**Background**
Owners of small and medium gardens want the lawn kept short without doing it themselves. We are a garden brand that sells online and sends goods by courier to buyers who install them alone. We need a battery robotic lawn mower that stays inside a boundary wire and returns to its own charging station. Returns cost us more than spare parts, so the parts that wear must be easy to change at home.

**Goals**
- Cut 240 mm wide, at heights from 30 mm or less to 55 mm or more.
- Keep 700 m² short in 12 hours of work a day, with enough capacity to cover that area once daily.
- Climb a 20° slope.
- Sense obstacles, lifting and tilting, and have a stop control that can be hit without aiming.
- Let the owner change blades and battery with common hand tools.

**Constraints**
- Volume: 10,000 a year. Factory cost aim: €230 with the station; shop price about €600.
- Mower within 750 x 500 x 320 mm; station footprint within 800 x 650 mm.
- Mower and station together at most 17 kg.
- 28 V battery supply; motors rated at no more than 120 W in all.
- Mower electronics protected to IP44. Mower and station stay outdoors in sun and rain all season.
- Safety to EN 50636-2-107; the blades must stop within 2 s.
- The body takes a hand leaning on it with 200 N. A wheel takes a 300 N knock from a root low enough to pass under the body.
- The station is fixed to the lawn, charges the mower without help and feeds the boundary wire.

**Design reasoning**

**What the lawn asks**

The 17 kg limit covers both machines. I budget 15.2 kg, of which the station is about 2.5 kg, so the mower weighs about 12.7 kg, or 125 N. On 20° of grass, with rolling resistance taken as 0.2 of the load, it needs 125 x (0.34 + 0.2 x 0.94) = 66 N.

**Decisions**

1. **Two driven rear wheels and two casters.** Steering comes from the difference in wheel speed. On a 103 mm radius, each wheel needs 66 / 2 x 0.103 = 3.4 Nm; the chosen gearmotors give 4 Nm rated and 10 Nm peak. Four driven wheels would grip better, but two more gearmotors of 0.78 kg bring the total to 16.8 kg before their shafts and covers, and the cost aim has no room for them.

2. **Small pivoting blades on a disc, driven directly.** A rigid steel bar of 240 x 40 x 2 mm weighs 150 g and carries about 35 J at 3000 rpm into a stone. A 51 x 18 x 0.6 mm blade, with its hole and ground edges, weighs about 3.6 g, carries about 1.6 J and swings back. Three of them pivot on a 78 mm radius. The motor gives 0.2 Nm, so 63 W, without belt or gear. A dish on its own bearing runs 8 mm under the cut and can stand still on the grass while the disc turns.

3. **Speed and battery.** At 30 rpm the mower drives 0.32 m/s. The motors are rated 25 + 25 + 70 = 120 W, so 84 Wh lasts 42 minutes and cuts 0.32 x 0.24 x 2520 = about 195 m². With two hours allowed for charging at 2 A, 12 hours hold 4.4 cycles, or about 860 m².

4. **Raise the cutter, not the mower.** Moving the chassis on its wheels would take four linked mechanisms. Instead the blade motor sits in a cup that slides 40 mm in a well. A hand knob turns a ring with two stepped ramps, which lift a cross rod through the cup. A motorised lift loses to the €230 aim. The ramps rise 10 mm in 36°, about 18° of slope, and greased acetal could slip back on that; so the rod rests on a level land at each of the five settings.

5. **A floating shell over a sealed chassis.** A contact strip round the body would be over 2 m long and miss a branch above it. The whole shell stands on four springs, shifts up to 8 mm fore and aft, and moves a magnet over a Hall sensor inside the chassis. Near the wheels it has 2.5 mm sideways, to keep the arches off the tyres. Magnets read through the wall also sense caster drop and the stop button, without a moving seal.

6. **A housing split at 137 mm above the ground.** The lower tub carries drives, cutter, casters and battery; the upper half carries the controls. A 4 mm silicone cord in a 2.7 mm groove is squeezed by a third, and the 14 rim screws stand outside it.

**Getting torque through plastic**

Each gearmotor drives a 12 mm steel wheel shaft through a key. If the shaft's two flats, 6.6 mm wide, drove 19 mm of moulded wheel directly, 10 Nm would press the plastic to about 72 MPa. A sintered steel hub with a 20 mm hexagon, moulded into the wheel, brings that to about 8 MPa.

Two 6001 bearings stand 17 mm apart. With a 300 N knock on one wheel, 37.5 mm outside the outer bearing's middle, that bearing carries 300 x 54.5 / 17 = 960 N and the shaft sees 66 MPa; its C45 steel yields above 300 MPa. The bearing housing is moulded in PA6-GF30 and only its seats are bored; a die-cast, machined housing would not serve the cost aim.

**Roots and leaning hands**

A 300 N knock at a caster's axle acts 61.5 mm below its bearing: 18.5 Nm, or about 197 MPa in the 9.85 mm steel stem. C10C yields at about 300 MPa cold drawn but only about 200 MPa annealed, so the stem's drawing must call for cold-drawn wire. The tub's tower sees about 24 MPa before its two ribs are counted, against a strength of about 70 MPa for PP-GF30.

A hand on a rear haunch presses 200 N on a spring seat 27.5 mm outside the chassis wall. Two braces, 2 mm thick and about 40 mm high there, see about 5 MPa, where ASA yields at about 40 MPa.

**Making 10,000 a year**

- Large covers, housings and wheels: injection moulded. At this volume the moulds pay for bosses, ribs and snaps that formed sheet would need as extra pieces. ASA for shell, lids and upper housing, which stand in the sun; PP-GF30 for tub, drive wheels and station base; painted ABS for handle frame and nose trim. Walls are mostly 2.5 to 3.5 mm, with draft.
- Motor cup: PBT-GF30. Jaws form its outside, so the guide ribs need no draft.
- Bearing housings, caster forks, blade disc and dish: PA6-GF30.
- Height ring, caster bearings and post balls: acetal, because they slide.
- Wheel shafts, lift rod, collars and disc adapter: turned. Caster stems: cold headed.
- Blades, motor plates, contact plates and station arms: stamped flat; the blades are then hardened and ground.
- Bellows and post sockets: moulded EPDM. Flat gaskets: die cut.
- Bought: motors, battery, bearings, seals, magnets, screws and connectors.
- Station board: coated, with sealed connectors, because driven rain can enter the tower by the arms' open slots. The board stands 8 mm above them.

**Wires that must move**

The blade motor's lead has slack for the 40 mm lift. The drive leads leave the motors' rear ends, so they go in through the tub's collars ahead of the motors. With a plug only at the main board, a new drive would mean opening the sealed housing, so each lead has another plug 50 mm from its motor. About 165 mm of lead lie between that plug and the board, and 130 mm are enough to bring it 30 mm out of the collar. Whether the lead folds away ahead of a new drive is to be tested. The shell's charging leads end in a sealed M12 plug under the tub, so the shell comes off without opening the housing.

**Order of assembly**

1. Build the station: terminals, arm springs, arms, board, then the tower cover from above and its cap.
2. Screw the shields to the tub. Lower in the cup with its motor; add ring, rod, bellows, guard, disc and dish.
3. Build each drive on the bench, slide it in from outside and fit four M4 screws.
4. Fit casters, charging socket, boards and rim seal.
5. Build up the upper half, close it, and add the knob and front lid.
6. Fit battery, wheels and spring posts. Snap on the shell and plug it in.

For service, four screws under the mower release the battery cover. Each blade has one screw, reached through a hole in the dish. A wheel comes off by its cap and one nut, and the drive behind it by four screws and its plug.

**Check against the brief**

The mower can't be released yet: it misses one need, which is set out at the end.

- Cut 240 mm: met. Heights 25 to 65 mm: met.
- 700 m² a day: met in capacity, about 860 m²; even coverage to be tested.
- 20° slope: torque met, 3.4 of 4 Nm; grip on wet grass to be tested.
- Obstacle, lift, tilt and stop sensing: provided; response to be tested. The stop button is 44 x 121 mm and works wherever it is pressed.
- Blades and battery changed with hand tools: met.
- Other parts that wear: wheels come off by one nut and casters by one screw each; changing a drive at home is to be tested.
- Courier and installing alone: not shown; the packing has to be designed and drop-tested, and the installation tried by one person.
- Mower 665 x 450 x 285 mm: met. Station about 717 x 572 mm: met.
- Mass 15.2 kg: met on the budget; to be weighed.
- 28 V, 120 W: met.
- Safety: missed, as nothing holds the mower on a slope with the power off. EN 50636-2-107 and the blades' stop within 2 s: to be tested.
- IP44 and outdoor life: to be tested, the station in driven rain too.
- 200 N lean: met by calculation at the braces; springs, shell and lids to be tested. 300 N knock through the axle: met by calculation at tower and wheel shaft, and at the caster stem if cold drawn; a side knock low on a tyre and the complete caster and drive are to be tested.
- €230: not costed. The hand knob, two drives and moulded bearing housings serve it.
- Station fixing, charging and wire feed: provided, with six ground-screw holes; docking and staying inside the wire to be tested.

Two trade-offs stay open. The short sideways float gives the bump sensor less movement; if 2.5 mm doesn't trip it, its magnet or Hall sensor must change. The battery cover's screws form their thread in plastic, which limits how often it can be opened; if that proves too few times for the owner's battery changes, the four bosses need metal inserts.

One need is missed:

- The model has no parking brake, only shorted windings and gear drag, and the windings only slow a roll. The gearmotors need spring-applied brakes within their present length, as their rear ends stand only 26 mm apart. These add cost and mass, and each must hold the whole pull of a 20° slope, 125 x 0.34 x 0.103 = 4.4 Nm at its wheel, with the power off, because a mower that stands askew loads one wheel more. Through the 100:1 gears that is 0.044 Nm at the motor. Two things have to be worked out with the gearmotors' maker: whether motor and brake fit into the 53 mm behind the gears, and how the brake is fed, as the plug on each drive lead has no pole to spare.

design.py (build123d, millimetres) builds the pieces and their assembly, and ends with product, the parts list, where each made piece names the folder of its shop programs. Its other words: bodies: what moves as one, the first standing still; joins: how the copies of a body hold; joints: a tree, each at 0 in the pose drawn; stops: copies that meet at the end of a range; loops: pins that close a linkage; followers: pushed along until they touch; springs: their two ends; cables: drawn only; order: each copy with the way it comes from, and how far; show: about six seconds of the product at work; stands: false if it is held, hung or bolted down; mounted: what a wall, door or bench holds; slings: cloth or cord fast to two bodies; yearly: how many are made in a year; spec: the ratings, loads, sizes and flows of such a product; drives: what moves each axis. Part 1 of 4:

FILE: design.py
"""Boundary-wire robotic lawn mower, 240 mm cut, docked in its charging station.

The mower's large mouldings share one origin: the ground under the middle of the rear axle.
x runs toward the tail, and the mower's left side is -y."""

import functools
import math

from build123d import *


WALL = 3
DRAFT = 1
EDGE = 0.4  # lead-in chamfers
SIDES = (-1, 1)
CUT, COMMON = Mode.SUBTRACT, Mode.INTERSECT
DECK = 5  # the station's floor, on which the mower stands

# ---- Shell: the points of its right half, rail by rail from the nose to the tail
SKIRT_Z = 41
SHELL_RAILS = {
    "A": [(x, y, SKIRT_Z) for x, y in [(-499, 0), (-495, 85), (-481, 152), (-459, 194), (-418, 216), (-345, 223), (-269, 224), (-256, 222.5), (-142, 225), (-107, 225)]],  # skirt
    "B": [(-496, 0, 90), (-492, 84, 90), (-478, 150, 91), (-456, 191, 93), (-416, 213, 99), (-346, 221, 109), (-279, 221, 119), (-266, 220, 98), (-140, 222, 106), (-104, 223, 105)],  # belt
    "C": [(-493, 0, 122), (-489, 82, 121), (-474, 146, 121), (-452, 184, 123), (-414, 205, 136), (-350, 211, 150), (-304, 211, 159)],  # bumper's edge
    "D": [(-489, 0, 133), (-485, 80, 132), (-469, 141, 131), (-447, 177, 131), (-412, 199, 142), (-351, 206, 155), (-302, 205, 165)],  # top of its blend
    "E": [(-478, 0, 157), (-473, 72, 157), (-458, 119, 159), (-440, 133, 162), (-399, 143, 169), (-347, 155, 177), (-283, 171, 186), (-263, 181, 161), (-196, 184, 164)],  # bumper's root
    "F": [(-467, 0, 181), (-462, 65, 181), (-448, 104, 183), (-432, 120, 186), (-398, 131, 200), (-346, 143, 213), (-283, 154, 224), (-252, 159, 229), (-165, 169, 239)],  # shoulder
    "G": [(-443, 0, 198), (-441, 42, 198), (-438, 66, 199), (-430, 77, 201), (-396, 92, 209), (-346, 110, 220), (-283, 128, 232), (-252, 136, 238), (-165, 151, 249)],  # rim of the opening
    "H": [(-435, 0, 189), (-433, 39, 189), (-431, 61, 190), (-424, 70, 192), (-392, 84, 199), (-343, 102, 206), (-281, 121, 212), (-250, 129, 217), (-164, 145, 226)],  # its lip
    "K": [(-242, 184, 141), (-238, 186, 116), (-194, 186, 115)],  # side scoop
    "L": [(-202, 221, 102), (-200, 224, SKIRT_Z)],  # sill
    "R": [(-92, 222, 155), (-56, 221, 196), (-30, 220.5, 207), (8, 220.5, 211), (49, 220.5, 199), (70, 221, 185), (85, 221.5, 169), (97, 222, 148)],  # wheel opening
    "Q": [(-125, 219, 166), (-72, 215, 223), (-39, 213.5, 237), (10, 213, 242), (63, 213, 227), (92, 213.5, 208), (113, 214, 184), (132, 216, 143)],  # crease of the arch
    "P": [(-132, 184, 167), (-78, 181, 237), (-42, 183, 249), (10, 184, 254), (68, 185, 240), (104, 184, 216), (131, 183, 186), (152, 182, 126), (-147, 187, 114)],  # ridge of the arch
    "V": [(-43, 171, 248), (10, 171, 250), (69, 170, 239), (106, 170, 219), (137, 168, 186), (156, 167, 123)],  # valley behind it
    "M": [(-87, 157, 252), (-46, 130, 266), (10, 122, 266), (74, 114, 259), (117, 106, 234), (153, 103, 186), (164, 103, 116)],  # crest of the haunch
    "N": [(-89, 151, 229), (-49, 125, 240), (9, 116, 241), (71, 108, 239), (113, 96, 229), (149, 93, 181), (156, 93, 116)],  # its inner flank
    "T": [(121, 74, 230), (160, 78, 181), (166, 78, 116), (121, 0, 230), (160, 0, 181), (166, 0, 116)],  # tail
}
# Points that lie on one smooth curve; all other seams are straight, but for those from C to D.
SHELL_CURVES = [
    *(" ".join(f"{rail}{k}" for k in range(7)) for rail in "ABCDE"),
    "F0 F1 F2 F3", "F3 F4 F5 F6 F7 F8 P1", "G0 G1 G2 G3 G4 G5 G6 G7 G8 M0", "H0 H1 H2 H3 H4 H5 H6 H7 H8 N0",
    "B9 R0 R1 R2 R3 R4 R5 R6 R7", "B8 Q0 Q1 Q2 Q3 Q4 Q5 Q6 Q7", "P8 P0 P1 P2 P3 P4 P5 P6 P7", "V0 V1 V2 V3 V4",
    "M1 M2 M3", "M3 M4 M5", "N1 N2 N3",
]
# Two runs of points with a panel between each pair.
SHELL_STRIPS = [
    *((" ".join(f"{low}{k}" for k in range(7)), " ".join(f"{high}{k}" for k in range(7))) for low, high in ("AB", "BC", "CD", "DE")),
    ("E0 E1 E2 E3 E4 E5 E6 E7 E8 P0", "F0 F1 F2 F3 F4 F5 F6 F7 F8 P1"),
    ("F0 F1 F2 F3 F4 F5 F6 F7 F8 P1", "G0 G1 G2 G3 G4 G5 G6 G7 G8 M0"),
    ("G0 G1 G2 G3 G4 G5 G6 G7 G8 M0 M1 M2 M3 M4 M5 M6", "H0 H1 H2 H3 H4 H5 H6 H7 H8 N0 N1 N2 N3 N4 N5 N6"),
    ("A6 A7 L1 A8 A9", "B6 B7 L0 B8 B9"), ("B6 B7 L0 B8", "K0 K1 K2 P8"), ("K2 P8", "E8 P0"), ("K1 K2", "K0 E8"),
    ("B9 R0 R1 R2 R3 R4 R5 R6 R7", "B8 Q0 Q1 Q2 Q3 Q4 Q5 Q6 Q7"), ("B8 Q0 Q1 Q2 Q3 Q4 Q5 Q6 Q7", "P8 P0 P1 P2 P3 P4 P5 P6 P7"),
    ("P2 P3 P4 P5 P6 P7", "V0 V1 V2 V3 V4 V5"), ("P1 V0 V1 V2 V3 V4 V5", "M0 M1 M2 M3 M4 M5 M6"),
    ("N4 N5 N6", "T0 T1 T2"), ("T0 T1 T2", "T3 T4 T5"), ("B6 K0", "C6 E7"), ("C6 E7", "D6 E6"),
]
SHELL_GUSSETS = ["K0 E8 E7", "P1 P2 V0"]
SHELL_PLUMB = ["N4", "T0", "T3"]  # here the opening's rim is cut plumb
SHELL_BLEND = "BCDE"  # the seams from C to D are rounded

FLOAT = 8  # how far a bump shifts the shell, each way
SIDE_RIB, SIDE_STOP = -360, (-130, 158.5)  # the x of the front ribs, and the tab of the chassis before each wheel
WHEEL_FLOAT = 2.5  # sideways, before and behind the wheels, so that the arches keep off the tyres
NOSE_RIBS, LEAD_CLIP = (7, 21), (-488, 2.1, 5)  # a slot in each rib grips the left contact's lead: x, wide, deep
LABEL = (51, 126, 154)  # the tail's label recess: half width, from x, to x
CONTACT_AT, CONTACT_YAW, CONTACT_LEAN = (-485.7, 112.3, 96), 12, 4.5  # the middle of the right contact's seat
BEZEL, BEZEL_T = (55, 28), 2.2
CONTACT, CONTACT_T = (49, 22), 1
BEZEL_POCKET, NOSE_WALL = 0.6, 2.7  # the wall between a contact's seat and its nut

# ---- Chassis
SPLIT = 137  # where tub and upper chassis meet
CHASSIS = [(122, 107.5), (-42, 107.5), (-74, 140), (-425, 140), (-445, 88)]  # half the outline
CHASSIS_R = 14
RIM_OUT, RIM_HIGH = 6, 6
SEAL_D, SEAL_OUT, GROOVE = 4, 1.5, (5, 2.7)  # sponge cord, squeezed a third
RIM_SCREWS = [(132, 55), (55, 117.5), (-110, 150), (-205, 150), (-296, 150), (-385, 150), (-455, 45)]
FLOOR_Z, KEEL_Z = 108, 72  # the undersides of the tub's shallow front and of its keel
KEEL = [(26.5, 86.5), (64, 86.5), (44, CHASSIS[0][1]), (-84, CHASSIS[0][1])]
BAY_DECK, BAY_Z = [(118, 90), (56, 102), (10, 102)], 89  # the step behind the keel, in which the battery's cover lies
BUFFER_X, BUFFER_HALF = -455, 32  # takes a bump at the nose low down, so that the shell isn't tipped off its posts
TRAY_Z = 156
BODY = [(118, 103.5), (-44, 103.5), (-76, 136), (-294, 136), (-316, 100), (-415, 92), (-441, 70)]
DECK_STEPS = [(-460, 174), (-366, 196), (-364, 208), (-303, 217), (-301, 223), (-238, 229), (-236, 234), (-182, 241), (-176, 219), (-143, 219), (-138, 250), (-94, 250), (-91, 238), (40, 238), (104, 228), (124, 140)]
DECK_FLAT, DECK_FALL = 70, 0.4  # half width of the deck's middle, and its slope beyond
CONSOLE, CONSOLE_Z = (-128, 92, 80), 250
PIT, PIT_Z = (-160, -42, 44), 219  # room for the hand under the handle
RAIN_AT, RAIN_PITCH, RAIN_Z = (-64, -93), 10, 233
BOSS, PILOT, CLEAR = 8, 3.3, 4.6  # for ST4.2 screws
SMALL_BOSS, SMALL_PILOT, SMALL_CLEAR = 6, 2.3, 3.2  # for ST2.9 screws

# ---- Shell posts
POSTS = [(-330, 127), (92, 131)]
PEDESTAL = (17, 110.5, 149)  # under each rear post: half length, from y, to y
POST_SPRING = dict(wire=2.2, outer=14.4, active_coils=8, free_length=30.5, fitted_length=30)
POST_SPIGOT, POST_BALL, POST_BALL_Z = (10.2, 8), 10, 198  # the spigots open the end coils by 0.2, which then grip with about 60 N
POST_FLANGE, POST_NECK = (15, 2), (6, 1)
SOCKET_D, SOCKET_Z, SOCKET_GRIP, SOCKET_THROAT = 15, (193, 206), 0.4, 7.6
BUMP_AT, BUMP_Z = (-358, -117), TRAY_Z + 3  # the shell's magnet
MAGNET, GLUE_GAP = (6, 3), 0.1

# ---- Spine, lids and stop button. A row: x, lean, lower edge y and z, band, top corner y and z, crown z
COVER_WALL = 2.5
TRIM_ROWS = [(-411, 17, 53, 189, 3, 44, 217, 221), (-380, 3, 72, 197, 10, 56, 224, 229), (-342, -1, 78, 205, 14, 62, 236, 240)]
FRONT_LID_ROWS = [(-375, 1, 75, 211, 5, 60, 225, 230), (-270, 0, 81, 231, 6, 66, 252, 257), (-160, 3, 85, 246, 7, 72, 270, 275)]
SPINE_ROWS = [(-158, 3, 85, 247, 7, 72, 270, 274), (-90, 0, 86, 248, 9, 71, 275, 277), (-20, -1, 86, 248, 9, 69, 276, 279)]
REAR_LID_ROWS = [(-38, 0, 86, 248, 9, 69, 277, 281), (40, 0, 85, 247, 9, 69, 272, 276), (113, -16, 82, 241, 8, 70, 260.5, 263.5)]
TONGUE = 45.5  # half width of the trim between the front lid's ears
FRONT_HINGE, REAR_HINGE = (-368, 219), (-27, 272)  # x, z
KNUCKLE, KNUCKLE_R = 46, 9
FRONT_PIN, REAR_PIN = 4, 3
TRIM_SCREWS = [(-388, -22, 193), (-388, 22, 193), (-352, 0, 213.5)]  # x, y, z of the pad
SPINE_SCREWS = [(-128, 64), (-56, 68)]
BADGE = (-375, -351, 40)  # the trim's recess: from x, to x, half width
CATCHES = {"front": (-190, 49, 243), "rear": (82, 62, 253.2)}  # each lid rests on two magnetic catches
CATCH_D = 9.6
STOP_X, STOP_SIZE, STOP_Z = -93.5, (44, 121), (267, 276, 285)
BRIDGE_Z = 259.5
STOP_PIVOT, STOP_SWING = (-40, 264), 3.8  # the button swings on two arms, so that a press anywhere on it sinks its magnets by 4
STOP_ARM, STOP_PIN, STOP_FORK = (57, 6.4, 6), (5, 5), 63  # the arm's y, width and height; its pin; the y of the pin's fork
STOP_SCREWS, STOP_SEATS = [(-88, STOP_ARM[0]), (-76.5, STOP_ARM[0])], 36
STOP_MAGNET, STOP_MAGNET_L = (-100, 52), 6  # one at each end, straight over its sensor, its marked north pole up
STOP_SPRING = dict(wire=0.8, outer=10.5, active_coils=5, free_length=23, fitted_length=18)
PIP_AT = (-55, 71)

# ---- Console
LCD_AT, LCD = (12, 0), (28, 68, 6.8)
KEYS, KEY_HOLE = [(58, y) for y in (-30, -10, 10, 30)], 16
SWITCH_AT, SWITCH_HOLE, BOOT_LIP = (30, -64), (19.1, 12.8), 0.8  # beside the display, well behind the lid's hinge
VENT_AT, VENT = (-20, 30), (8, 16)  # evens the pressure, and lets the beeper be heard
DISPLAY_BOARD, DISPLAY_AT = (78, 104), (34, 0, 238.6)
DISPLAY_HOLES = [(-33, 46), (33, 46)]
FILM, FILM_T = (88, 92), 0.2

# ---- Wheels and their drives
WHEEL_R, TYRE_R, RIM_R = 103, 93, 85
WHEEL_Y, WHEEL_W = 174, 41
STUDS, STUD_W = 24, 9
WEB_Z, HUB_Y = 17, 170
HUB_FLANGE, HUB_HEX, HUB_L = (28, 5), 20, 24  # the wheel's nut clamps this steel hub, whose hexagon drives the wheel
CAP_PHASE, CAP_HOOK_R = -5, 65
PAD_Y, MOTOR_Y = 108, 113  # the tub's side, and the face of its collar and bosses
FLANGE, FLANGE_HOLES = (76, 54), [(-31, 18), (31, 18)]
COLLAR, DRIVE_RING, DRIVE_GROOVE = (42.3, 52), (42, 2), (2.7, 1.5)  # the collar centres the gearmotor, and an O-ring seals it to the plate
DRIVE_INSERT, INSERT_BOSS = (5, 6), 9.5  # M4 heat-set inserts
PLATE_T, PLATE_SCREWS, PLATE_DOWELS, DOWEL_D = 2, [(-30, 0), (30, 0)], [(-31, -9), (31, 9)], 4
GASKET, GASKET_SEAT = (43.6, 50, 1.2), 1
COVER_Y = MOTOR_Y + PLATE_T
GEARMOTOR, GEARMOTOR_PCD, GEARMOTOR_PILOT = (42, 100), 35, 24
SHAFT_Y, SHAFT_D, COUPLING = 116, 12, (20, 20)
SHAFT_FLATS, SHAFT_L = (10, 53.5, 76.5), 92.5
SHAFT_THREAD, THREAD_PITCH = 10, 1.5
COUPLING_BORE = (15.5, 19.6)  # the depth of the reamer, and of the drill's point
DRIVE_KEY, CHIP_HOLE = (4, 7.8, 12.4), (5, 13.9)  # keyway for a DIN 6885 key 4 x 4 x 12: its width, its floor from the axis, its length; the hole in which the broach ends
BEARING, SPACER = (12, 28, 8), (12.1, 16, 9)  # 6001
BEARING_Y = [SHAFT_Y + COUPLING[1] + k * (BEARING[2] + SPACER[2]) for k in (0, 1)]
COVER_L, COVER_FLANGE = 54, 4
SEAT_PRESS, SEAT_STOCK = 0.03, 0.15  # the bearings' seats are moulded small and bored
SEAL_WASHER = (4.3, 9, 0.8)  # nylon, under each screw that passes the chassis' wall
SEAL = (16, 30, 7)  # DIN 3760

# ---- Casters
CASTER_AT, TRAIL, CASTER_R, CASTER_W = (-404, 115), 25, 45, 30
CASTER_HOLES = (24, 7)  # in the web: radius, diameter
FORK_GAP, FORK_TOP = 32, 104
FORK_BLEND = 2  # at both roots of the stem's boss
STEM_D, STEM_KNURL, STEM_COLLAR, STEM_L = 10, 14, (14, 2.5), 51
STEM_GROOVE, CASTER_DROP = (8, 45, 1.1), 5
CASTER_TOWER, CASTER_TOWER_Z = (17.5, 23.2), (145, 147)  # closed at the top
CASTER_RIB, CASTER_RIB_ANGLES = (2.2, 24), (50, 130)  # thick and high; they brace each tower to the wall
CASTER_BEARING_Z, CASTER_SCREW = 130, 27

# ---- Cutter
CUTTER_X, CUT_D, LOWEST_CUT, LIFT = -232, 240, 25, 40
DISC_R, DISC_HUB_Z = 89, 34
SKID_Z, SKID_RIBS = (17, 22.5), 24
MOTOR_SHAFT, SKID_BEARING, ADAPTER_NOSE = 8, (8, 19, 6), (11.5, 1.5)  # the dish idles on a 698, whose inner ring the nut clamps to the adapter's nose
SKID_BEARING_Z = DISC_HUB_Z - ADAPTER_NOSE[1] - SKID_BEARING[2]
BLADE_PIVOT, BLADE_W, BLADE_T, BLADE_HOLE, BLADE_BEVEL = 78, 18, 0.6, 6.3, 17
BLADE_REACH = round(math.sqrt((CUT_D / 2) ** 2 - (BLADE_W / 2 - 1) ** 2) - BLADE_PIVOT, 1)
DISC_Z = LOWEST_CUT + 1
ADAPTER_D, ADAPTER_PCD, ADAPTER_SPIGOT = 56, 40, 18
ADAPTER_KEY = (2, 5)  # keyway for a DIN 6885 key 2 x 2: its width, and its floor from the axis
ADAPTER_Z = (3, 10, 13, 14)  # from its foot: the flange's two faces, the labyrinth rim, the hub
CUP_R, CUP_Z = 42, (50, 150)
BLADE_MOTOR, BLADE_MOTOR_PCD = (57, 66), 38
GUARD_R, GUARD_SCREW_R = 128, 36
WELL_R, WELL_TOP = CUP_R + 0.7, 188
GUIDE_R, GUIDE_PLAY, GUIDE_FOOT, GUIDE_SQUARE = CUP_R + 0.3, 0.3, 62, 64  # four ribs of the cup run on four lands of the well, all without draft
MOTOR_RING, MOTOR_GROOVE = (48, 2), (2.7, 1.5)
LIFT_ROD, LIFT_ROD_Z, ROD_GROOVE = (5, 104), 142, (4, 37.6, 0.75)
RING_R, RING_TOP, RING_TURN, RING_LAND = (47, 50.5), 212, 160, 4
BELLOWS_R, BELLOWS_CUFF, BELLOWS_WALL = 46, 6, 1.2
BELLOWS_GRIP, BELLOWS_BEAD = 0.55, 2.8
KNOB_R, KNOB_SEAT, KNOB_TOP, KNOB_STEM = 34, 226, 247, 18
KNOB_KEY, KNOB_KEY_TOP = 10, 238
DETENT_R, DETENT_BALL, HEIGHT_STEPS = 21, 8, 5
DIMPLE, DIMPLE_DEEP, DIMPLE_FLANK = 6.5, 1.3, 25  # ball, ramps and guides are greased
DETENT_SPRING = dict(wire=0.8, outer=7.2, active_coils=5, free_length=15, fitted_length=12)
SHIELD_R, SHIELD_Z, SHIELD_L = 132, 42, {"side": 140, "front": 92}
COMB, COMB_FINS, COMB_Z = (-82, -12, 166), (0, 45, 92, 133), (32, 48)
COMB_SCREWS = [(-66, 68), (-30, 68)]

# ---- Battery and boards
BAY, BAY_TOP = (35.5, 105.5, 68), 117  # the pack stands 16 out of it, to be gripped
BATTERY, PAD, PAD_GAP = (68, 134, 41), (24, 100, 4.5), 3
BAY_SCREWS = [(BAY[0] + 14, BAY[2] + 11), (BAY[1] - 14, BAY[2] + 11)]
BAY_COVER, BAY_GASKET, BAY_GAP = (27.5, 113.5, 85), (4.3, 3), 2
BAY_RIBS = (0, 16, 28, 40, 52, 64)
BAY_PLUG, BATTERY_SOCKET = (86.5, 0), (10, 16, 6)
BOARD_T, BOARD_R = 1.6, 2
MAIN_BOARD, MAIN_AT, MAIN_HOLES = (160, 110), (-34, 0, 133), [(-74, 48), (74, 48)]
SENSOR_BOARD, SENSOR_AT, SENSOR_HOLES = (30, 130), (-420, 0, 120), [(0, 36)]
HALL_BOARD, HALL_SENSOR, HALL_PLUG, HALL_Z = (44, 24), (0, 7.5), (0, -8), 148
HALL_SCREWS = [(-17, 0), (17, 0)]  # from the sensor
SOCKET_AT, SOCKET_WASHER, SOCKET_GAP = (-390, 48), (12, 16, 1), 0.8  # the charging leads plug in from below, once the shell is on
PLUG_OUTLET = (18, 20)  # from the socket's axis, and from its flange
MAIN_PLUGS = {"battery": (72, 0), "switch": (72, -26), "display": (72, 26), "left drive": (-20, -48), "right drive": (-20, 48), "blade": (-72, 0), "sensors": (-72, -30), "charge": (-72, 30)}
SENSOR_PLUGS = {"main": (8, -14), "left caster": (8, -56), "right caster": (8, 56), "bump": (8, 14)}
DISPLAY_PLUGS = {"main": (4, 0), "left stop": (4, -28), "right stop": (4, 28), "rain": (4, -43)}
STATION_PLUGS = {"supply": (-12, -10), "left arm": (18, -36), "right arm": (18, 36), "loop": (-20, 8), "lamp": (18, 0)}

# ---- Station, from the floor
STATION_WALL = 3.5
STATION = [(80, 286), (-330, 286), (-480, 277), (-570, 264)]
BEAM, BEAM_Z, BEAM_R = [(-543, 271), (-630, 257)], 85, 40
LEDGE_Y, LEDGE_Z, LEDGE_R, RAMP = 140, 34, 3, (-170, -85)
SWIVEL_ROOM = (-476, 190)  # behind this x the ledges stand back to this y, so that the casters can swing round
GUIDES, GUIDE_Y, GUIDE_Z = [(-398, -286), (-204, -99)], 246, 116
ANCHORS = [(-501, 231, LEDGE_Z, 38), (30, 264, 12, 26)]  # x, y, height, diameter of the recess
ANCHOR_EYES, SPRUE_AT = (-620, 266), (-300, 0)
PAD_LANE, GROOVE_PITCH = (165, 244), 7
TOWER, TOWER_Z, TOWER_DRAFT = (-627, -546, 156, 131), 150, 1.3
TOWER_SCREWS, TOWER_POST_Z = [(-590, 100), (-562, 100)], 128
TOWER_LAMP, LIGHT_GUIDE = (-574, 0), (5, 22)  # the lamp is on the board, under a pipe in the cover
BUMPER_AT, BUMPER = (132, 123), (8, 6)
CAP_AT, CAP = (-10, 108), (56, 44, 7)
CORD_D, CORD_SLOT = 3.5, (3.2, 4)  # the cap grips the charger's cord in a slot under its bump
TERMINAL_X, TERMINALS, LOOP_HOLE = -625.95, [(-7, 54), (7, 54)], (-612, 8)
STATION_BOARD, STATION_AT, STATION_HOLES = (56, 92), (-592, 0, 112), [(-21, 40), (21, 9)]
STATION_CLEAR = 4.3
ARM_R, ARM_W, ARM_T, ARM_Z = 100, 10, 2.5, 100
ARM_SWEEP = (-78, -2)  # from the pivot to the tip, about the arm's centre of curvature
ARM_POST, ARM_BOSS, ARM_LUG = 8, 12, 23  # the lead is screwed to the lug
RING_TERMINAL = (6, 0.8)  # from its eye to its barrel, and its thickness
ARM_SPRING = dict(wire=1.6, radius=7.6, pitch=2.55, wound=1500, leg=17.5, bend=3.2, tip=2.9, preload=45)


# ======== Features that many pieces share

def both(*spots):
    """Each (x, y) on the left and on the right."""
    return [(x, side * y) for x, y in spots for side in SIDES]


def polar(radius, angle):
    return radius * math.cos(math.radians(angle)), radius * math.sin(math.radians(angle))


def outline(points, radius=0, inset=0):
    """A polygon with rounded corners, moved in by inset."""
    with BuildSketch() as sketch:
        add(Face(Wire.make_polygon(points)))
        if radius:
            fillet(sketch.vertices(), radius)
        if inset:
            offset(amount=-inset, kind=Kind.INTERSECTION)
    return sketch.face()


def symmetric(half):
    return [*half, *((x, -y) for x, y in reversed(half))]


def oblong(x0, x1, y0, y1, radius=0, inset=0):
    (x0, x1), (y0, y1) = sorted((x0, x1)), sorted((y0, y1))
    x0, x1, y0, y1 = x0 + inset, x1 - inset, y0 + inset, y1 - inset
    return outline([(x0, y0), (x1, y0), (x1, y1), (x0, y1)], radius and max(radius - inset, 0.5))


def centred(x, y, length, width, radius=0):
    return oblong(x - length / 2, x + length / 2, y - width / 2, y + width / 2, radius)


def drafted(face, z0, z1, draft=DRAFT):
    """The face at z0, extruded to z1; it narrows on the way."""
    face = face.moved(Location((0, 0, z0)))
    if face.normal_at().Z * (z1 - z0) < 0:
        face = -face
    way = Vector(0, 0, z1 - z0)
    return Solid.extrude_taper(face, way, draft) if draft else Solid.extrude(face, way)


def pad(faces, z0, z1, draft=DRAFT, mode=Mode.ADD):
    add([drafted(face, z0, z1, draft) for face in (faces if isinstance(faces, list) else [faces])], mode=mode)


def cone(x, y, z0, z1, d, draft=0.5):
    """Diameter d at z0, narrowing toward z1."""
    plane, high = Plane((x, y, z0), x_dir=(1, 0, 0), z_dir=(0, 0, z1 - z0)), abs(z1 - z0)
    return Solid.make_cone(d / 2, d / 2 - high * math.tan(math.radians(draft)), high, plane) if draft else Solid.make_cylinder(d / 2, high, plane)


def pegs(spots, z0, z1, d, draft=0.5, mode=Mode.ADD):
    add([cone(x, y, z0, z1, d, draft) for x, y in spots], mode=mode)


def holes(spots, z0, z1, d, draft=0):
    pegs(spots, z0, z1, d, draft, CUT)


def pilots(spots, mouth, floor, d=PILOT):
    """Cored holes for thread-forming screws."""
    holes(spots, mouth, floor, d + 0.1, 0.55)


def rod(start, way, length, d):
    return Solid.make_cylinder(d / 2, length, Plane(start, z_dir=way))


def fin(profile, y, thick, edge_z, draft=0.55):
    """A rib along x with the (x, z) profile; it thickens away from its edge."""
    half = lambda z: thick / 2 + abs(z - edge_z) * math.tan(math.radians(draft))
    return Solid.make_loft([Wire.make_polygon([(x, y + way * half(z), z) for x, z in profile]) for way in SIDES], ruled=True)


def turned(profile, mode=Mode.ADD):
    """Revolves the (radius, z) points about z."""
    revolve(Face(Wire.make_polygon([(r, 0, z) for r, z in profile])), Axis.Z, mode=mode)


# ======== Shell

def shell_seams(points):
    """A function of (a, b): the four Bezier points of the seam from a to b."""
    handles = {}
    for curve in SHELL_CURVES:
        names = curve.split()
        chords = [points[b] - points[a] for a, b in zip(names, names[1:])]
        ways = [(u.normalized() * v.length + v.normalized() * u.length).normalized() for u, v in zip(chords, chords[1:])]
        first, last = (u.normalized() * 2 * u.normalized().dot(way) - way for u, way in ((chords[0], ways[0]), (chords[-1], ways[-1])))
        ways = [Vector(0, 1, 0) if abs(points[names[0]].Y) < 1e-6 else first, *ways, last]
        for k, chord in enumerate(chords):
            handles[names[k], names[k + 1]] = ways[k] * chord.length / 3
            handles[names[k + 1], names[k]] = ways[k + 1] * -chord.length / 3
    for k in range(7):
        before, a, b, after = (f"{rail}{k}" for rail in SHELL_BLEND)
        reach = (points[b] - points[a]).length / 3
        handles[a, b] = (points[a] - points[before]).normalized() * reach
        handles[b, a] = (points[b] - points[after]).normalized() * reach

    def seam(a, b):
        third = (points[b] - points[a]) / 3
        return [points[a], points[a] + handles.get((a, b), third), points[b] + handles.get((b, a), -third), points[b]]
    return seam


def shell_panels():
    runs = [(low.split(), high.split()) for low, high in SHELL_STRIPS]
    return [(low[k], low[k + 1], high[k + 1], high[k]) for low, high in runs for k in range(len(low) - 1)] + [tuple(g.split()) for g in SHELL_GUSSETS]


def shell_inside(points):
    """Each point moved in by the wall, mitred between the panels that meet there."""
    seam, normals, inside = shell_seams(points), {name: [] for name in points}, {}
    for panel in shell_panels():
        for k, name in enumerate(panel):
            normal = (seam(name, panel[k - 1])[1] - points[name]).cross(seam(name, panel[(k + 1) % len(panel)])[1] - points[name]).normalized()
            normals[name].append(normal * math.copysign(1, normal.Z))
    for name, found in normals.items():
        move = sum(found, Vector()).normalized()
        for _ in range(8):
            move += sum((n * (1 - n.dot(move)) for n in found), Vector()) / len(found)
        x, y, z = points[name] - move * WALL
        if name in SHELL_PLUMB:
            x, y, z = points[name] + Vector(0.2, 0.3, -1.6 * WALL)
        inside[name] = Vector(x, y if points[name].Y else 0, SKIRT_Z if points[name].Z == SKIRT_Z else z)
    return inside


def panel_face(seam, panel, side):
    """A Coons patch between the panel's four seams."""
    a, b, c, d = (*panel, panel[-1])[:4]
    low, high, left, right = seam(a, b), seam(d, c), seam(a, d), seam(b, c)
    mix = lambda p, q, t: p + (q - p) * (t / 3)
    net = [[mix(low[i], high[i], j) + mix(left[j], right[j], i) - mix(mix(low[0], low[3], i), mix(high[0], high[3], i), j) for j in range(4)] for i in range(4)]
    return Face.make_bezier_surface([[(p.X, side * p.Y, p.Z) for p in row] for row in net])


@functools.cache
def shell_skin():
    points = {f"{rail}{k}": Vector(p) for rail, run in SHELL_RAILS.items() for k, p in enumerate(run)}
    outer, inner, panels = shell_seams(points), shell_seams(shell_inside(points)), shell_panels()
    seams = [tuple(sorted((panel[k - 1], name))) for panel in panels for k, name in enumerate(panel)]
    rim = [(a, b) for a, b in seams if seams.count((a, b)) == 1 and points[a].Y + points[b].Y]
    faces = [panel_face(seam, panel, side) for seam in (outer, inner) for panel in panels for side in SIDES]
    faces += [Face.make_bezier_surface([[(p.X, side * p.Y, p.Z) for p in seam(*ends)] for seam in (outer, inner)]) for ends in rim for side in SIDES]
    return Solid(Shell(faces))


def contact_plane(side):
    """The seat of a charging contact; z points out of the nose."""
    (x, y, z), (ahead, up) = CONTACT_AT, polar(1, CONTACT_LEAN)
    forward, outward = polar(ahead, CONTACT_YAW)
    return Plane((x, side * y, z), x_dir=(side * outward, forward, 0), z_dir=(-forward, side * outward, up))


def contact_seats(reach=8):
    """What a slide takes out of the nose for each contact: a flat seat and the stud's hole."""
    places = [contact_plane(side).location for side in SIDES]
    seat = centred(0, 0, BEZEL[0] + 0.8, BEZEL[1] + 0.8, 4)
    return [Solid.extrude(seat.moved(place), (-reach, 0, 0)) + rod(place.position + Vector(5, 0, 0), (-1, 0, 0), 7, 5.4) for place in places]


def hanging(solid, outward=(0, 0, 1.5)):
    """The part of a boss or rib that lies inside the shell, rooted in its wall."""
    return solid.cut(shell_skin().moved(Location(outward))).solids().sort_by(Axis((0, 0, 0), outward))[0]


def make_shell(side_holes=True):
    half, front, rear = LABEL
    nose, tail, clip = BUFFER_X - FLOAT, CHASSIS[0][0] + RIM_OUT + FLOAT, LEAD_CLIP
    (x0, _, z0), (x1, _, z1) = SHELL_RAILS["T"][3:5]
    tail_z = lambda x: z0 + (z1 - z0) * (x - x0) / (x1 - x0)
    boss = lambda x, y, top, foot, d, bore: hanging(cone(x, y, top, foot, d) - cone(x, y, foot, top, bore))
    with BuildPart() as shell:
        add(shell_skin())
        # Sockets for the posts and a holder for the bump magnet
        add([boss(x, y, 270, SOCKET_Z[0], SOCKET_D + 5.6, SOCKET_D - 2) for x, y in both(*POSTS)] + [boss(*BUMP_AT, 230, BUMP_Z, 10.6, MAGNET[0] - 1)])
        add([cone(x, y, *SOCKET_Z, SOCKET_D, 0) for x, y in both(*POSTS)] + [cone(*BUMP_AT, BUMP_Z, BUMP_Z + MAGNET[1], MAGNET[0] + GLUE_GAP, 0)], mode=CUT)
        # Ribs that end the float against the chassis
        for edge, way, foot, top in ((nose, -1, KEEL_Z - 2, 200), (tail, 1, 128, 226)):
            profile = [(edge + way * 0.2, foot), (edge + way * (0.2 - (top - foot) / 90), top), (edge + way * 45, top), (edge + way * 45, foot)]
            add([hanging(fin(profile, side * y, 1.4, foot), (way * 1.2, 0, 0.9)) for y in NOSE_RIBS for side in SIDES])
        pad(centred(clip[0], 0, clip[1], 60), KEEL_Z - 2, KEEL_Z - 2 + clip[2], mode=CUT)
        sideways = lambda profile, x, side: hanging(fin(profile, -side * x, 1.4, profile[0][1]).rotate(Axis.Z, side * 90), (0, side * 1.2, 0.9))
        for x, edge in ((SIDE_RIB, CHASSIS[2][1] + RIM_OUT + FLOAT), (SIDE_STOP[0], SIDE_STOP[1] + WHEEL_FLOAT)):
            add([sideways([(edge + 0.2, 128), (edge - 1.1, 255), (edge + 80, 255), (edge + 80, 128)], x, side) for side in SIDES])
        edge = PEDESTAL[2] + WHEEL_FLOAT
        profile = [(edge, SPLIT + 1), (edge - 1.3, 260), (edge + 80, 260), (edge + 80, 215), (WHEEL_Y - 6, 172), (WHEEL_Y - 8, SPLIT + 1)]
        add([sideways(profile, POSTS[1][0], side) for side in SIDES])
        # A flat behind each contact for its nut
        flat = drafted(outline([(-8, -40), (8, -40), (6.5, 8), (-6.5, 8)]), -NOSE_WALL, -0.6, 0)
        add([hanging(flat.moved(contact_plane(side).location), (-1, 0, 0.2)) for side in SIDES])
        recess = lambda rise, grow: Wire.make_polygon([(x, y, tail_z(x) + rise) for x, y in symmetric([(front - grow, half + grow), (rear + 3 * grow, half + grow)])])
        add(Solid.make_loft([recess(-0.9, 0), recess(1.5, 0.5)], ruled=True), mode=CUT)
        if side_holes:
            add(contact_seats(), mode=CUT)
    return shell.part


def make_contact_bezel():
    with BuildPart() as bezel:
        pad(centred(0, 0, *BEZEL, 4), BEZEL_T / 2, 0)
        pad(centred(0, 0, *BEZEL, 4), BEZEL_T / 2, BEZEL_T, 12)
        pad(centred(0, 0, CONTACT[0] + 0.4, CONTACT[1] + 0.4, 2.2), BEZEL_T, BEZEL_T - BEZEL_POCKET, mode=CUT)
        holes([(0, 0)], 0, BEZEL_T, CLEAR)
    return bezel.part


def make_contact_plate():
    with BuildPart() as plate:
        pad(centred(0, 0, *CONTACT, 2), 0, CONTACT_T, 0)
        holes([(0, 0)], 0, CONTACT_T, 4)  # for a flush M4 clinch stud
    return plate.part


def ball_centre():
    return POST_BALL_Z - TRAY_Z - POST_SPRING["fitted_length"]


def ball_core(foot):
    """The hollow that keeps the wall even, from foot up."""
    return [(0, foot), (2.7 + (-1 - foot) / 80, foot), (2.7, -1), (1.4, 0.5), (1.28, ball_centre() + 2), (0, ball_centre() + 2)]


def make_post_ball():
    (d, length), (flange, thick), (neck, blend), centre = POST_SPIGOT, POST_FLANGE, POST_NECK, ball_centre()
    with BuildPart() as ball:
        turned([(0, -length), (d / 2 - 0.8, -length), (d / 2, 0.8 - length), (d / 2, 0), (flange / 2, 0), (flange / 2, thick), (neck / 2, thick), (neck / 2, centre), (0, centre)])
        with Locations((0, 0, centre)):
            Sphere(POST_BALL / 2)
        fillet(ball.edges().filter_by(GeomType.CIRCLE).filter_by(lambda edge: abs(edge.radius - neck / 2) < 0.01), blend)
        turned(ball_core(-length), CUT)
    return ball.part


def make_post_socket():
    low, high = (z - POST_BALL_Z for z in SOCKET_Z)
    with BuildPart() as socket:
        turned([(5.2, low), (SOCKET_D / 2 + SOCKET_GRIP, low), (SOCKET_D / 2 + SOCKET_GRIP, high - 1.5), (SOCKET_D / 2 - 0.8, high), (3, high), (3, 0), (SOCKET_THROAT / 2, -3.2)])
        Sphere(POST_BALL / 2, mode=CUT)
    return socket.part


def folded(line, wall):
    """A bellows: the (radius, z) line is its inside."""
    outside = []
    for before, (r, z), after in zip([line[0], *line], line, [*line[1:], line[-1]]):
        normals = [Vector(b[1] - a[1], a[0] - b[0]).normalized() for a, b in ((before, (r, z)), ((r, z), after)) if a != b]
        way = sum(normals, Vector()).normalized()
        move = way * (wall / way.dot(normals[0]))
        outside.append((r + move.X, z + move.Y))
    return line, outside


def post_bellows_lines():
    neck, high = POST_SPRING["outer"] / 2 - 0.3, POST_SPRING["fitted_length"]
    return folded([(neck, 0), (neck, 3), *((neck + (3.7 if k % 2 else 0.9), 3 + 3 * k) for k in range(1, 8)), (neck, high - 3), (neck, high)], 1.1)


def make_post_bellows():
    inside, outside = post_bellows_lines()
    with BuildPart() as bellows:
        turned([*inside, *reversed(outside)])
    return bellows.part


def coil(spring):
    with BuildPart() as tube:
        pegs([(0, 0)], 0, spring["fitted_length"], spring["outer"], 0)
        holes([(0, 0)], 0, spring["fitted_length"], spring["outer"] - 2 * spring["wire"])
    return tube.part


def make_post_spring():
    return coil(POST_SPRING)


# ======== Spine, lids and stop button

def hood(rows, wall=0, front=0, rear=0):
    """A crowned, chamfered body through the rows; with a wall, the room inside it. front, rear: how far the ends move in."""
    sections = []
    for (x, lean, y0, z0, band, y1, z1, crown), shift in zip(rows, (front, 0, -rear)):
        at = lambda y, z: Vector(x + shift + lean * (z - z0) / (crown - z0), y, z)
        foot, knee, top = ([at(side * y, z) for side in SIDES] for y, z in ((y0 - wall + 0.1 * wall, z0 - 2 * wall), (y0 - wall - 0.05 * band, z0 + band - 0.3 * wall), (y1 - 0.55 * wall, z1 - wall)))
        corners = [top[1], knee[1], foot[1], foot[0], knee[0], top[0]]
        sections.append(Wire([Edge.make_three_point_arc(top[0], at(0, crown - wall), top[1]), *(Edge.make_line(a, b) for a, b in zip(corners, corners[1:]))]))
    return Solid.make_loft(sections)


def across(profile, half):
    """The (x, z) polygon, from -half to half in y."""
    return Solid.extrude(Face(Wire.make_polygon([(x, -half, z) for x, z in profile])), (0, 2 * half, 0))


def wedge(*sections):
    """A ruled body through trapezoids across x: (x below, x above, z below, z above, half width below, half width above)."""
    return Solid.make_loft([Wire.make_polygon([(xb, -yb, zb), (xb, yb, zb), (xt, yt, zt), (xt, -yt, zt)]) for xb, xt, zb, zt, yb, yt in sections], ruled=True)


def hinge_holes(hinge, y0, y1, d):
    return [rod((hinge[0], side * y0, hinge[1]), (0, side, 0), y1 - y0, d) for side in SIDES]


def catches(end):
    return both(CATCHES[end][:2])


def magnet_pockets(spots, mouth, way):
    """The magnet lies a tenth under the mouth."""
    holes(spots, mouth, mouth + way * (MAGNET[1] + 0.1), MAGNET[0] + GLUE_GAP)


def make_nose_trim(side_holes=True):
    w = COVER_WALL
    corners = lambda grow: [drafted(oblong(-381 - grow, -330, side * (TONGUE - grow), side * 95), 245, 185) for side in SIDES]
    bosses = [cone(x, y, 245, z, BOSS + 0.8) for x, y, z in TRIM_SCREWS]
    bevel = lambda sink: [Solid.make_loft([Wire.make_polygon([(x + sink - 14, side * (y - 20), z), (x + sink + 21, side * (y + 30), z), (x - 30, side * (y + 30), z)]) for x, y, z in ((-413, 48, 185), (-392, 37, 225))], ruled=True) for side in SIDES]
    badge = lambda grow, deep: drafted(oblong(*BADGE[:2], -BADGE[2], BADGE[2], 5, -grow), 245, 220, 2) - hood(TRIM_ROWS).moved(Pos(Z=-deep))
    rib_x = TRIM_SCREWS[2][0]
    with BuildPart() as room:
        add(hood(TRIM_ROWS, w, 1.2 * w, w))
        add(badge(3, w + 0.8), mode=CUT)
        pad([centred(rib_x, 0, 2.2, 2 * TONGUE), oblong(rib_x, -340, -1.1, 1.1)], 245, 210, 0.55, CUT)  # ribs take the open lid's load to the rear screw
        add(bevel(1.4 * w), mode=CUT)
        add(corners(4.9), mode=CUT)  # thick cheeks, for the hinge and the open lid
        add(bosses, mode=CUT)
    with BuildPart() as trim:
        add(hood(TRIM_ROWS))
        add([*corners(0.7), *bevel(0)], mode=CUT)
        add(badge(0, 0.5), mode=CUT)
        add(room.part, mode=CUT)
        add([boss.split(Plane.XY.offset(205), Keep.BOTTOM) for boss in bosses[:2]])
        add(across([(-376, 190), (-374, TRIM_SCREWS[2][2]), (-330, TRIM_SCREWS[2][2]), (-330, 190)], 60), mode=CUT)
        for x, y, z in TRIM_SCREWS:
            pilots([(x, y)], z, 220.5 if z < 200 else 234)
        if side_holes:
            add(hinge_holes(FRONT_HINGE, 36, 50, FRONT_PIN + 0.3), mode=CUT)
    return trim.part


def make_front_lid(side_holes=True):
    w, (x, lean, _, foot, _, _, _, crown) = COVER_WALL, FRONT_LID_ROWS[-1]
    catch_x, _, catch_z = CATCHES["front"]
    end = lambda z: x + lean * (z - foot) / (crown - foot)
    grip = lambda sink, past: wedge((-215, -215, 255, 265 - sink, 40 - sink, 27 - sink), (end(272) + past, end(283) + past, 272 - 2 * sink, 283 - sink, 41.5 - sink / 2, 26 - sink / 2))
    with BuildPart() as room:
        add([hood(FRONT_LID_ROWS, w, w, -3), grip(w, 3)])
        # Two walls for each pin, and ribs from the ears to the catches
        pad([oblong(-390, -340, side * (TONGUE - 2), side * (TONGUE + 5.4)) for side in SIDES], 250, 200, 0.6, CUT)
        pad([oblong(-390, -356, side * 57.3, side * 60.7) for side in SIDES], 250, 200, 0.6, CUT)
        pad([oblong(-345, catch_x, side * (TONGUE + 1), side * (TONGUE + 4.4)) for side in SIDES], 280, 205, 0.55, CUT)
        pad(oblong(-332, -329.4, -75, 75), 260, 205, 0.55, CUT)
        holes(catches("front"), 280, catch_z - 5, CATCH_D + 0.6, 0.5)
    with BuildPart() as lid:
        add([hood(FRONT_LID_ROWS), grip(0, 0)])
        add(room.part, mode=CUT)
        pad(oblong(-395, -338.5, -TONGUE - 1.2, TONGUE + 1.2, 2.5), 250, 200, mode=CUT)
        holes(catches("front"), catch_z - 8, catch_z, 16, 5)
        magnet_pockets(catches("front"), catch_z, 1)
        holes(catches("front"), catch_z, 265, 4.8, 0.6)
        if side_holes:
            add(hinge_holes(FRONT_HINGE, 44, 80, FRONT_PIN), mode=CUT)
    return lid.part


def make_spine_frame():
    w, (length, width), floor = COVER_WALL, STOP_SIZE, BRIDGE_Z + COVER_WALL
    front, rear = STOP_X - length / 2 - 0.8, STOP_X + length / 2 + 0.8
    (pivot_x, pivot_z), (arm_y, arm_w, _), pin = STOP_PIVOT, STOP_ARM, STOP_PIN[0] / 2
    windows = lambda grow: [
        outline(symmetric([(-146, 56), (front - w, 54)]), 5, -grow),
        outline(symmetric([(rear + w, 51), (-44, KNUCKLE + 2), (0, KNUCKLE + 2)]), 0, -grow)]
    with BuildPart() as room:
        add(hood(SPINE_ROWS, w, w, w))
        pad(windows(w), 282, 240, 1.5, CUT)
        pad(oblong(front - w - 1, rear + w + 1, -width / 2 - 3.5, width / 2 + 3.5), 282, BRIDGE_Z, mode=CUT)
        pad([centred(pivot_x, side * STOP_FORK, STOP_PIN[0] + 7, 3.4) for side in SIDES], 282, pivot_z - pin + 0.1, mode=CUT)
        holes(both(*SPINE_SCREWS), 282, 240, BOSS + 0.6, 0.5)
    with BuildPart() as spine:
        add(hood(SPINE_ROWS))
        pegs([PIP_AT], 268, 278, 8, 2)
        add(room.part, mode=CUT)
        pad(windows(0), 282, 240, 1.5, CUT)
        pad(oblong(front, rear, -width / 2 - 0.8, width / 2 + 0.8, 1), 282, floor, mode=CUT)
        pad(oblong(-127, -60, -50, 50), 240, BRIDGE_Z, 3, CUT)
        pad(oblong(-170, -10, -CONSOLE[2] - 2, CONSOLE[2] + 2), 240, CONSOLE_Z, mode=CUT)
        pad(oblong(-44, -41, -KNUCKLE - 2.5, KNUCKLE + 2.5), CONSOLE_Z, 262)
        add(wedge(*((x + way * 0.3, x, 245, REAR_HINGE[1] + 1.65, 56, 55) for way, x in ((-1, REAR_HINGE[0] - 1.65), (1, REAR_HINGE[0] + 1.65)))), mode=CUT)
        pilots(both(*SPINE_SCREWS), CONSOLE_Z, 271.5)
        # Windows for the button's arms, whose upper edges are its stop; forks for their pins; pegs for its springs
        pad([oblong(STOP_SCREWS[0][0] - 5, rear + w + 3, side * (arm_y - arm_w / 2 - 0.5), side * (width / 2 + 1.3)) for side in SIDES], BRIDGE_Z, STOP_Z[0], mode=CUT)
        pad([centred(pivot_x, side * STOP_FORK, STOP_PIN[0] + 0.35, 5) for side in SIDES], pivot_z - pin, pivot_z + pin + 0.15, 0.6, CUT)
        pegs(both((STOP_X, STOP_SEATS)), floor, floor + 3, 8.4, 5)
        holes(both((STOP_X, STOP_SEATS)), BRIDGE_Z, floor + 1, 4.4, 2)
        holes(both(STOP_MAGNET), CONSOLE_Z, floor, 10.5)
        holes([PIP_AT], 278, 276.4, 4.2, 2)
    return spine.part

def make_rear_lid(side_holes=True):
    w, (x, z), (tail, _, _, foot, *_) = COVER_WALL, REAR_HINGE, REAR_LID_ROWS[-1]

    def knuckle(sink):
        r = KNUCKLE_R + 0.6 - sink
        start, middle, end = ((x - r * math.cos(a), -95, z + r * math.sin(a)) for a in map(math.radians, (2, 45, 88)))
        corners = [end, (x + 3, -95, 295), (140, -95, 295), (140, -95, 225), (start[0] - 1.6, -95, 225), start]
        profile = Wire([Edge.make_three_point_arc(start, middle, end), *(Edge.make_line(a, b) for a, b in zip(corners, corners[1:]))])
        return Solid.extrude(Face(profile), (0, 190, 0))

    corners = lambda grow, rear: [drafted(oblong(-60, rear, side * (KNUCKLE - 0.3 - grow), side * 100), 290, 235, 0.5) for side in SIDES]
    grip = lambda sink, past: wedge((96, 96, foot - 2 * sink, 258 - sink, 53 - sink, 48 - sink), (119.2 + past, 119.5 + past, foot - 2 * sink, 256.5 - sink, 53 - sink, 48 - sink))
    with BuildPart() as room:
        add(hood(REAR_LID_ROWS, w, 0, 1.2 * w))
        add(knuckle(w), mode=COMMON)
        add(corners(4, -17.6), mode=CUT)
        add(grip(w, 3))
        holes(catches("rear"), 280, CATCHES["rear"][2], CATCH_D + 0.4, 0.5)
    with BuildPart() as lid:
        add(hood(REAR_LID_ROWS))
        add(knuckle(0), mode=COMMON)
        add(grip(0, 0) - across([(90, foot + 4), (tail, foot), (tail, foot - 1), (90, foot - 1)], 60))
        add(room.part, mode=CUT)
        add(corners(0, -17), mode=CUT)
        pad(oblong(-45, -12, -52, 52), 240, z - KNUCKLE_R, mode=CUT)
        for z0, z1, half0, half1, slim in ((foot + 1.4, 255.6, 51.5, 47, -0.2), (foot + 1.4, 233, 79, 64, 0.2)):  # the grip's back, and the apron under it
            loft([oblong(tail - 3.7 + s, tail - 1.3 - s, -half, half).moved(Pos(Z=z)) for z, half, s in ((z0, half0, 0), (z1, half1, slim))], ruled=True)
        pad([centred(-11, side * 85, 4, 12) for side in SIDES], 244, 252, 3, CUT)
        magnet_pockets(catches("rear"), CATCHES["rear"][2], 1)
        holes(catches("rear"), CATCHES["rear"][2], 263, 4.8, 0.6)
        if side_holes:
            add(hinge_holes(REAR_HINGE, 38, 50, REAR_PIN), mode=CUT)
    return lid.part


def make_stop_button():
    (length, width), (low, edge, top), w = STOP_SIZE, STOP_Z, 2
    magnets, seats = both((STOP_MAGNET[0] - STOP_X, STOP_MAGNET[1])), both((0, STOP_SEATS))
    screws = [(x - STOP_X, y) for x, y in both(*STOP_SCREWS)]
    seat, poles = BRIDGE_Z + COVER_WALL + STOP_SPRING["fitted_length"], CONSOLE_Z + 5
    rows = [(x, lean, width / 2, low, edge - low, width / 2 - 10, top - 2.5, top) for x, lean in ((-length / 2, 1.5), (0, 0), (length / 2, -1.5))]
    with BuildPart() as room:
        add(hood(rows, w, w, w))
        holes(seats, top, seat, STOP_SPRING["outer"] + 0.6, 1)
        holes(magnets, top, low - 5, 10, 1.2)
        pad([oblong(x - 3.2, x + (3.2 if x < 10 else 9), y - math.copysign(3.3, y), y * 1.15, 3) for x, y in screws], top, low - 5, 0.6, CUT)
    with BuildPart() as button:
        add(hood(rows))
        add(room.part, mode=CUT)
        pegs(seats, seat, seat - 3, 8.4, 5)
        holes(seats, seat - 3, seat + 1.8, 5, 2)
        pegs(magnets, low, poles, 9.1, 1.5)
        pilots(screws, low, edge - 1, SMALL_PILOT)
        holes(magnets, poles, poles + STOP_MAGNET_L, MAGNET[0] + 2 * GLUE_GAP, 0.6)
        holes(magnets, poles, edge + 2, 4.4, 0.6)
    return button.part


def make_stop_arm():
    """The right arm, about its pin; the left one is the same, turned over."""
    (_, wide, high), (d, length) = STOP_ARM, STOP_PIN
    screws = [(x - STOP_PIVOT[0], 0) for x, _ in STOP_SCREWS]
    with BuildPart() as arm:
        for side in SIDES:
            pad(oblong(screws[0][0] - 4, d / 2 + 0.8, -wide / 2, wide / 2, 1), 0, side * high / 2)
            pad(oblong(screws[1][0] + 3.5, -d / 2, -1.4, 1.4, 1), side * high / 2, side, 3, CUT)
        add(rod((0, 0, 0), (0, 1, 0), wide / 2 + length, d))
        holes(screws, -high / 2, high / 2, SMALL_CLEAR)
    return arm.part


def make_stop_spring():
    return coil(STOP_SPRING)


def make_keypad_film():
    with BuildPart() as film:
        pad(centred(0, 0, *FILM, 6), 0, FILM_T, 0)
    return film.part


# ======== Chassis

def chassis_outline(inset=0):
    return outline(symmetric(CHASSIS), CHASSIS_R, inset)


def board_holes(at, spots):
    return [(at[0] + x, at[1] + y) for x, y in spots]


def tub_hall_spots():
    return [*both(CASTER_AT), BUMP_AT]


def caster_screws():
    return both((CASTER_AT[0], CASTER_AT[1] - CASTER_SCREW))


def caster_ribs():
    """From each caster's tower into the middle of the tub's wall."""
    rib = oblong(CASTER_TOWER[0] / 2, 40, -CASTER_RIB[0] / 2, CASTER_RIB[0] / 2)
    places = [Location((x, y, 0), (0, 0, math.copysign(angle, y))) for x, y in both(CASTER_AT) for angle in CASTER_RIB_ANGLES]
    return [(rib.moved(place) & chassis_outline(WALL / 2)).face() for place in places]


def shield_places():
    """Each shield's kind and place; its own +x points away from the cutter."""
    return [(kind, Location((CUTTER_X, 0, 0), (0, 0, angle))) for kind, angle in (("side", -90), ("side", 90), ("front", 180))]


def shield_screws(kind):
    return both((SHIELD_R - 10, SHIELD_L[kind] / 2 - 14))


def shield_spots():
    return [tuple((place * Pos(x, y)).position)[:2] for kind, place in shield_places() for x, y in shield_screws(kind)]


def drive_plane(side, y):
    """Across the axle; z points outward."""
    return Plane((0, side * y, WHEEL_R), x_dir=(-side, 0, 0), z_dir=(0, side, 0))


def drive_seat(side):
    """What stands out of the tub's side for a drive, and the holes in it: a collar for the gearmotor, and four blind bosses."""
    (bore, d), (wide, deep), high, spots = COLLAR, DRIVE_GROOVE, MOTOR_Y - PAD_Y, both(*FLANGE_HOLES)
    seat = [cone(0, 0, -high, 0, d, 1), *(cone(x, y, -high, 0, INSERT_BOSS, 1) for x, y in spots)]
    bores = [cone(0, 0, 0, -high - 8, bore + 0.2, 0.55) + cone(0, 0, 0, -deep, DRIVE_RING[0] + 2 * wide, 2), *(cone(x, y, 0, -DRIVE_INSERT[1] - 0.6, DRIVE_INSERT[0], 0) for x, y in spots)]
    return [[solid.moved(drive_plane(side, MOTOR_Y).location) for solid in solids] for solids in (seat, bores)]


def rim_ears():
    """The place of each rim screw; its own +x points away from the wall."""
    return [Location((x, y, 0), (0, 0, 0 if x > CHASSIS[0][0] else 180 if x < CHASSIS[-1][0] else math.copysign(90, y))) for x, y in both(*RIM_SCREWS)]


def bay_outline(inset=0):
    return oblong(BAY[0], BAY[1], -BAY[2], BAY[2], 4, inset)


def well_lands():
    strips = [drafted(face, FLOOR_Z - BELLOWS_CUFF, WELL_TOP, 0.6) for face in turned_about_z(oblong(CUP_R - 2, CUP_R + 4, -4, 4), 4, 45)]
    return [strip - cone(0, 0, FLOOR_Z - 10, WELL_TOP + 1, 2 * GUIDE_R + GUIDE_PLAY, 0) for strip in strips]


def make_tub(side_holes=True):
    rim_z, floor = SPLIT - RIM_HIGH, FLOOR_Z + WALL
    steps, bay, wall = ((KEEL, KEEL_Z), (BAY_DECK, BAY_Z)), BAY_Z + WALL, CHASSIS[-1][0]
    cutter, lugs, casters = [(CUTTER_X, 0)], both(*RIM_SCREWS), both(CASTER_AT)
    main = board_holes(MAIN_AT, both(*MAIN_HOLES))
    sensor = board_holes(SENSOR_AT, both(*SENSOR_HOLES))
    halls = [spot for at in tub_hall_spots() for spot in board_holes(at, HALL_SCREWS)]
    slope = math.tan(math.radians(DRAFT))
    with BuildPart() as tub:
        pad(chassis_outline(-RIM_OUT), SPLIT, rim_z)
        pad([chassis_outline()], rim_z, FLOOR_Z)
        for half, under in steps:
            pad(outline(symmetric(half), 6), rim_z, under)
        pad([oblong(-FLANGE[0] / 2 - 1, FLANGE[0] / 2 + 1, side * (PAD_Y - 3), side * PAD_Y) for side in SIDES], rim_z, WHEEL_R - FLANGE[1] / 2, 0)
        # Bosses of the rim screws, each in a flared ear and on a gusset
        pegs(lugs, SPLIT, SPLIT - 17, 9.6)
        ear, gusset = drafted(outline(symmetric([(2, 4), (-4.8, 9.5)])), SPLIT, rim_z), fin([(-11, rim_z + 1), (-2, rim_z + 1), (-2.3, SPLIT - 16), (-11, floor)], 0, 2.6, floor)
        add([solid.moved(place) for place in rim_ears() for solid in (ear, gusset)])
        # The buffer: a plate that hangs from the rim, with two cheeks behind it
        lean = (SPLIT - KEEL_Z) / 90
        add(wedge(*((below, above, KEEL_Z, SPLIT, BUFFER_HALF - 1, BUFFER_HALF) for below, above in ((BUFFER_X, BUFFER_X + lean), (BUFFER_X + 2.4, BUFFER_X + 2.4 + 2 * lean)))))
        pad(oblong(BUFFER_X + 2, wall - RIM_OUT + 1, 2 - BUFFER_HALF, BUFFER_HALF - 2), SPLIT, SPLIT - WALL)
        cheek = [(BUFFER_X + 1.5, KEEL_Z + 1), (BUFFER_X + 1.5, SPLIT - WALL + 0.5), (wall + 1.5, SPLIT - WALL + 0.5), (wall + 1.5, FLOOR_Z + 1), (wall + 60, FLOOR_Z + 1), (wall, KEEL_Z + 1)]
        add([fin(cheek, side * (BUFFER_HALF - 5), 2.2, KEEL_Z) for side in SIDES])
        pad(chassis_outline(WALL - RIM_HIGH * slope), SPLIT, floor, mode=CUT)
        for half, under in steps:
            pad(outline(symmetric(half), 6, WALL), rim_z, under + WALL, mode=CUT)
        groove = drafted(chassis_outline(-SEAL_OUT - GROOVE[0] / 2), SPLIT, SPLIT - GROOVE[1]) - drafted(chassis_outline(GROOVE[0] / 2 - SEAL_OUT), SPLIT - GROOVE[1], SPLIT)
        add(groove, mode=CUT)
        pilots(lugs, SPLIT, SPLIT - 15)
        # Battery bay, open from below
        pad(bay_outline(-WALL), bay, BAY_TOP + WALL)
        pad(bay_outline(0), BAY_Z, BAY_TOP, mode=CUT)
        pad(centred(*BAY_PLUG, 16, 30, 4), BAY_TOP + WALL, BAY_TOP, mode=CUT)
        pegs(both(*BAY_SCREWS), bay, BAY_Z + 14.5, BOSS)
        pad([oblong(x - 1.2, x + 1.2, y, math.copysign(BAY[2] + 1, y)) for x, y in both(*BAY_SCREWS)], bay, BAY_Z + 13)
        pilots(both(*BAY_SCREWS), BAY_Z, BAY_Z + 12.5)
        # Well of the motor cup, with two slots for the lift rod, and the bellows' collar under it
        pegs(cutter, floor, WELL_TOP, 2 * RING_R[0] - 0.6)
        pegs(cutter, FLOOR_Z, FLOOR_Z - BELLOWS_CUFF, 2 * BELLOWS_R)
        add((cone(0, 0, WELL_TOP, FLOOR_Z - BELLOWS_CUFF, 2 * WELL_R + 1.56, 0.52) - well_lands()).moved(Pos(CUTTER_X)), mode=CUT)
        slot = LIFT_ROD[0] / 2 + 0.15
        add(wedge(*((x, x, LIFT_ROD_Z - LIFT_ROD[0] / 2, WELL_TOP, slot, slot + 0.4) for x in (CUTTER_X - 55, CUTTER_X + 55))), mode=CUT)
        # Towers of the casters, open only from below
        pegs(casters, floor, CASTER_TOWER_Z[1], CASTER_TOWER[1], 0.55)
        pad(caster_ribs(), floor, floor + CASTER_RIB[1], 0.55)
        holes(casters, FLOOR_Z, CASTER_TOWER_Z[0], CASTER_TOWER[0], 0.55)
        # Ribs across the floor
        pad([oblong(x - 1, x + 1, -136.8, 136.8) for x in (-320, -145)], floor, floor + 10)
        # Bosses for boards and shields
        pegs([spot for spot in main if spot[0] < 0], floor, MAIN_AT[2], SMALL_BOSS + 0.5)
        pegs([spot for spot in main if spot[0] > 0], BAY_TOP + WALL, MAIN_AT[2], SMALL_BOSS + 0.5)
        pegs(sensor, floor, SENSOR_AT[2], SMALL_BOSS)
        pegs(halls, floor, HALL_Z, SMALL_BOSS + 0.3)
        holes(halls, FLOOR_Z, HALL_Z - 16, 3.4, 0.6)
        pilots(main, MAIN_AT[2], BAY_TOP + 1, SMALL_PILOT)
        pilots(sensor, SENSOR_AT[2], floor, SMALL_PILOT)
        pilots(halls, HALL_Z, HALL_Z - 14, SMALL_PILOT)
        for spots, under in ((shield_spots() + caster_screws(), FLOOR_Z), (both(*COMB_SCREWS), KEEL_Z)):
            pegs(spots, under + WALL, under + 18, BOSS)
            pilots(spots, under, under + 15.5)
        holes([SOCKET_AT], FLOOR_Z, floor, SOCKET_WASHER[0] + 0.4)
        for seat, bores in map(drive_seat, SIDES if side_holes else ()):
            add(seat)
            add(bores, mode=CUT)
    return tub.part


def deck(inset=0):
    """The stepped deck, level across its middle and falling to both sides."""
    steps = outline([*DECK_STEPS, (DECK_STEPS[-1][0], 60), (DECK_STEPS[0][0], 60)], 0, inset).outer_wire()
    section = lambda y: steps.moved(Location((0, y, -DECK_FALL * max(abs(y) - DECK_FLAT, 0)), (90, 0, 0)))
    return Solid.make_loft([section(y) for y in (-145, -DECK_FLAT, DECK_FLAT, 145)], ruled=True)


def upper_form(inset=0):
    """The upper chassis as a solid; with an inset, the room inside it."""
    with BuildPart() as form:
        pad(outline(symmetric(BODY), 10, inset), SPLIT + 8, 260, 1.5)
        add(deck(inset), mode=COMMON)
        pad(chassis_outline(inset), SPLIT, TRAY_Z - inset, 2)
        pad(oblong(CONSOLE[0], CONSOLE[1], -CONSOLE[2], CONSOLE[2], 6, inset), 215, CONSOLE_Z - inset, 2)
        pad(oblong(PIT[0], PIT[1], -PIT[2], PIT[2], 8, -inset), 255, PIT_Z - inset, 3, CUT)
        holes([(CUTTER_X, 0)], 250, KNOB_SEAT - inset, 2 * (KNOB_R + 8 + inset), 2)
    return form.part


def height_angles():
    return [90 + RING_TURN * k / (HEIGHT_STEPS - 1) for k in range(HEIGHT_STEPS)]


def rain_spots():
    return [(RAIN_AT[0] + side * RAIN_PITCH / 2, RAIN_AT[1]) for side in SIDES]
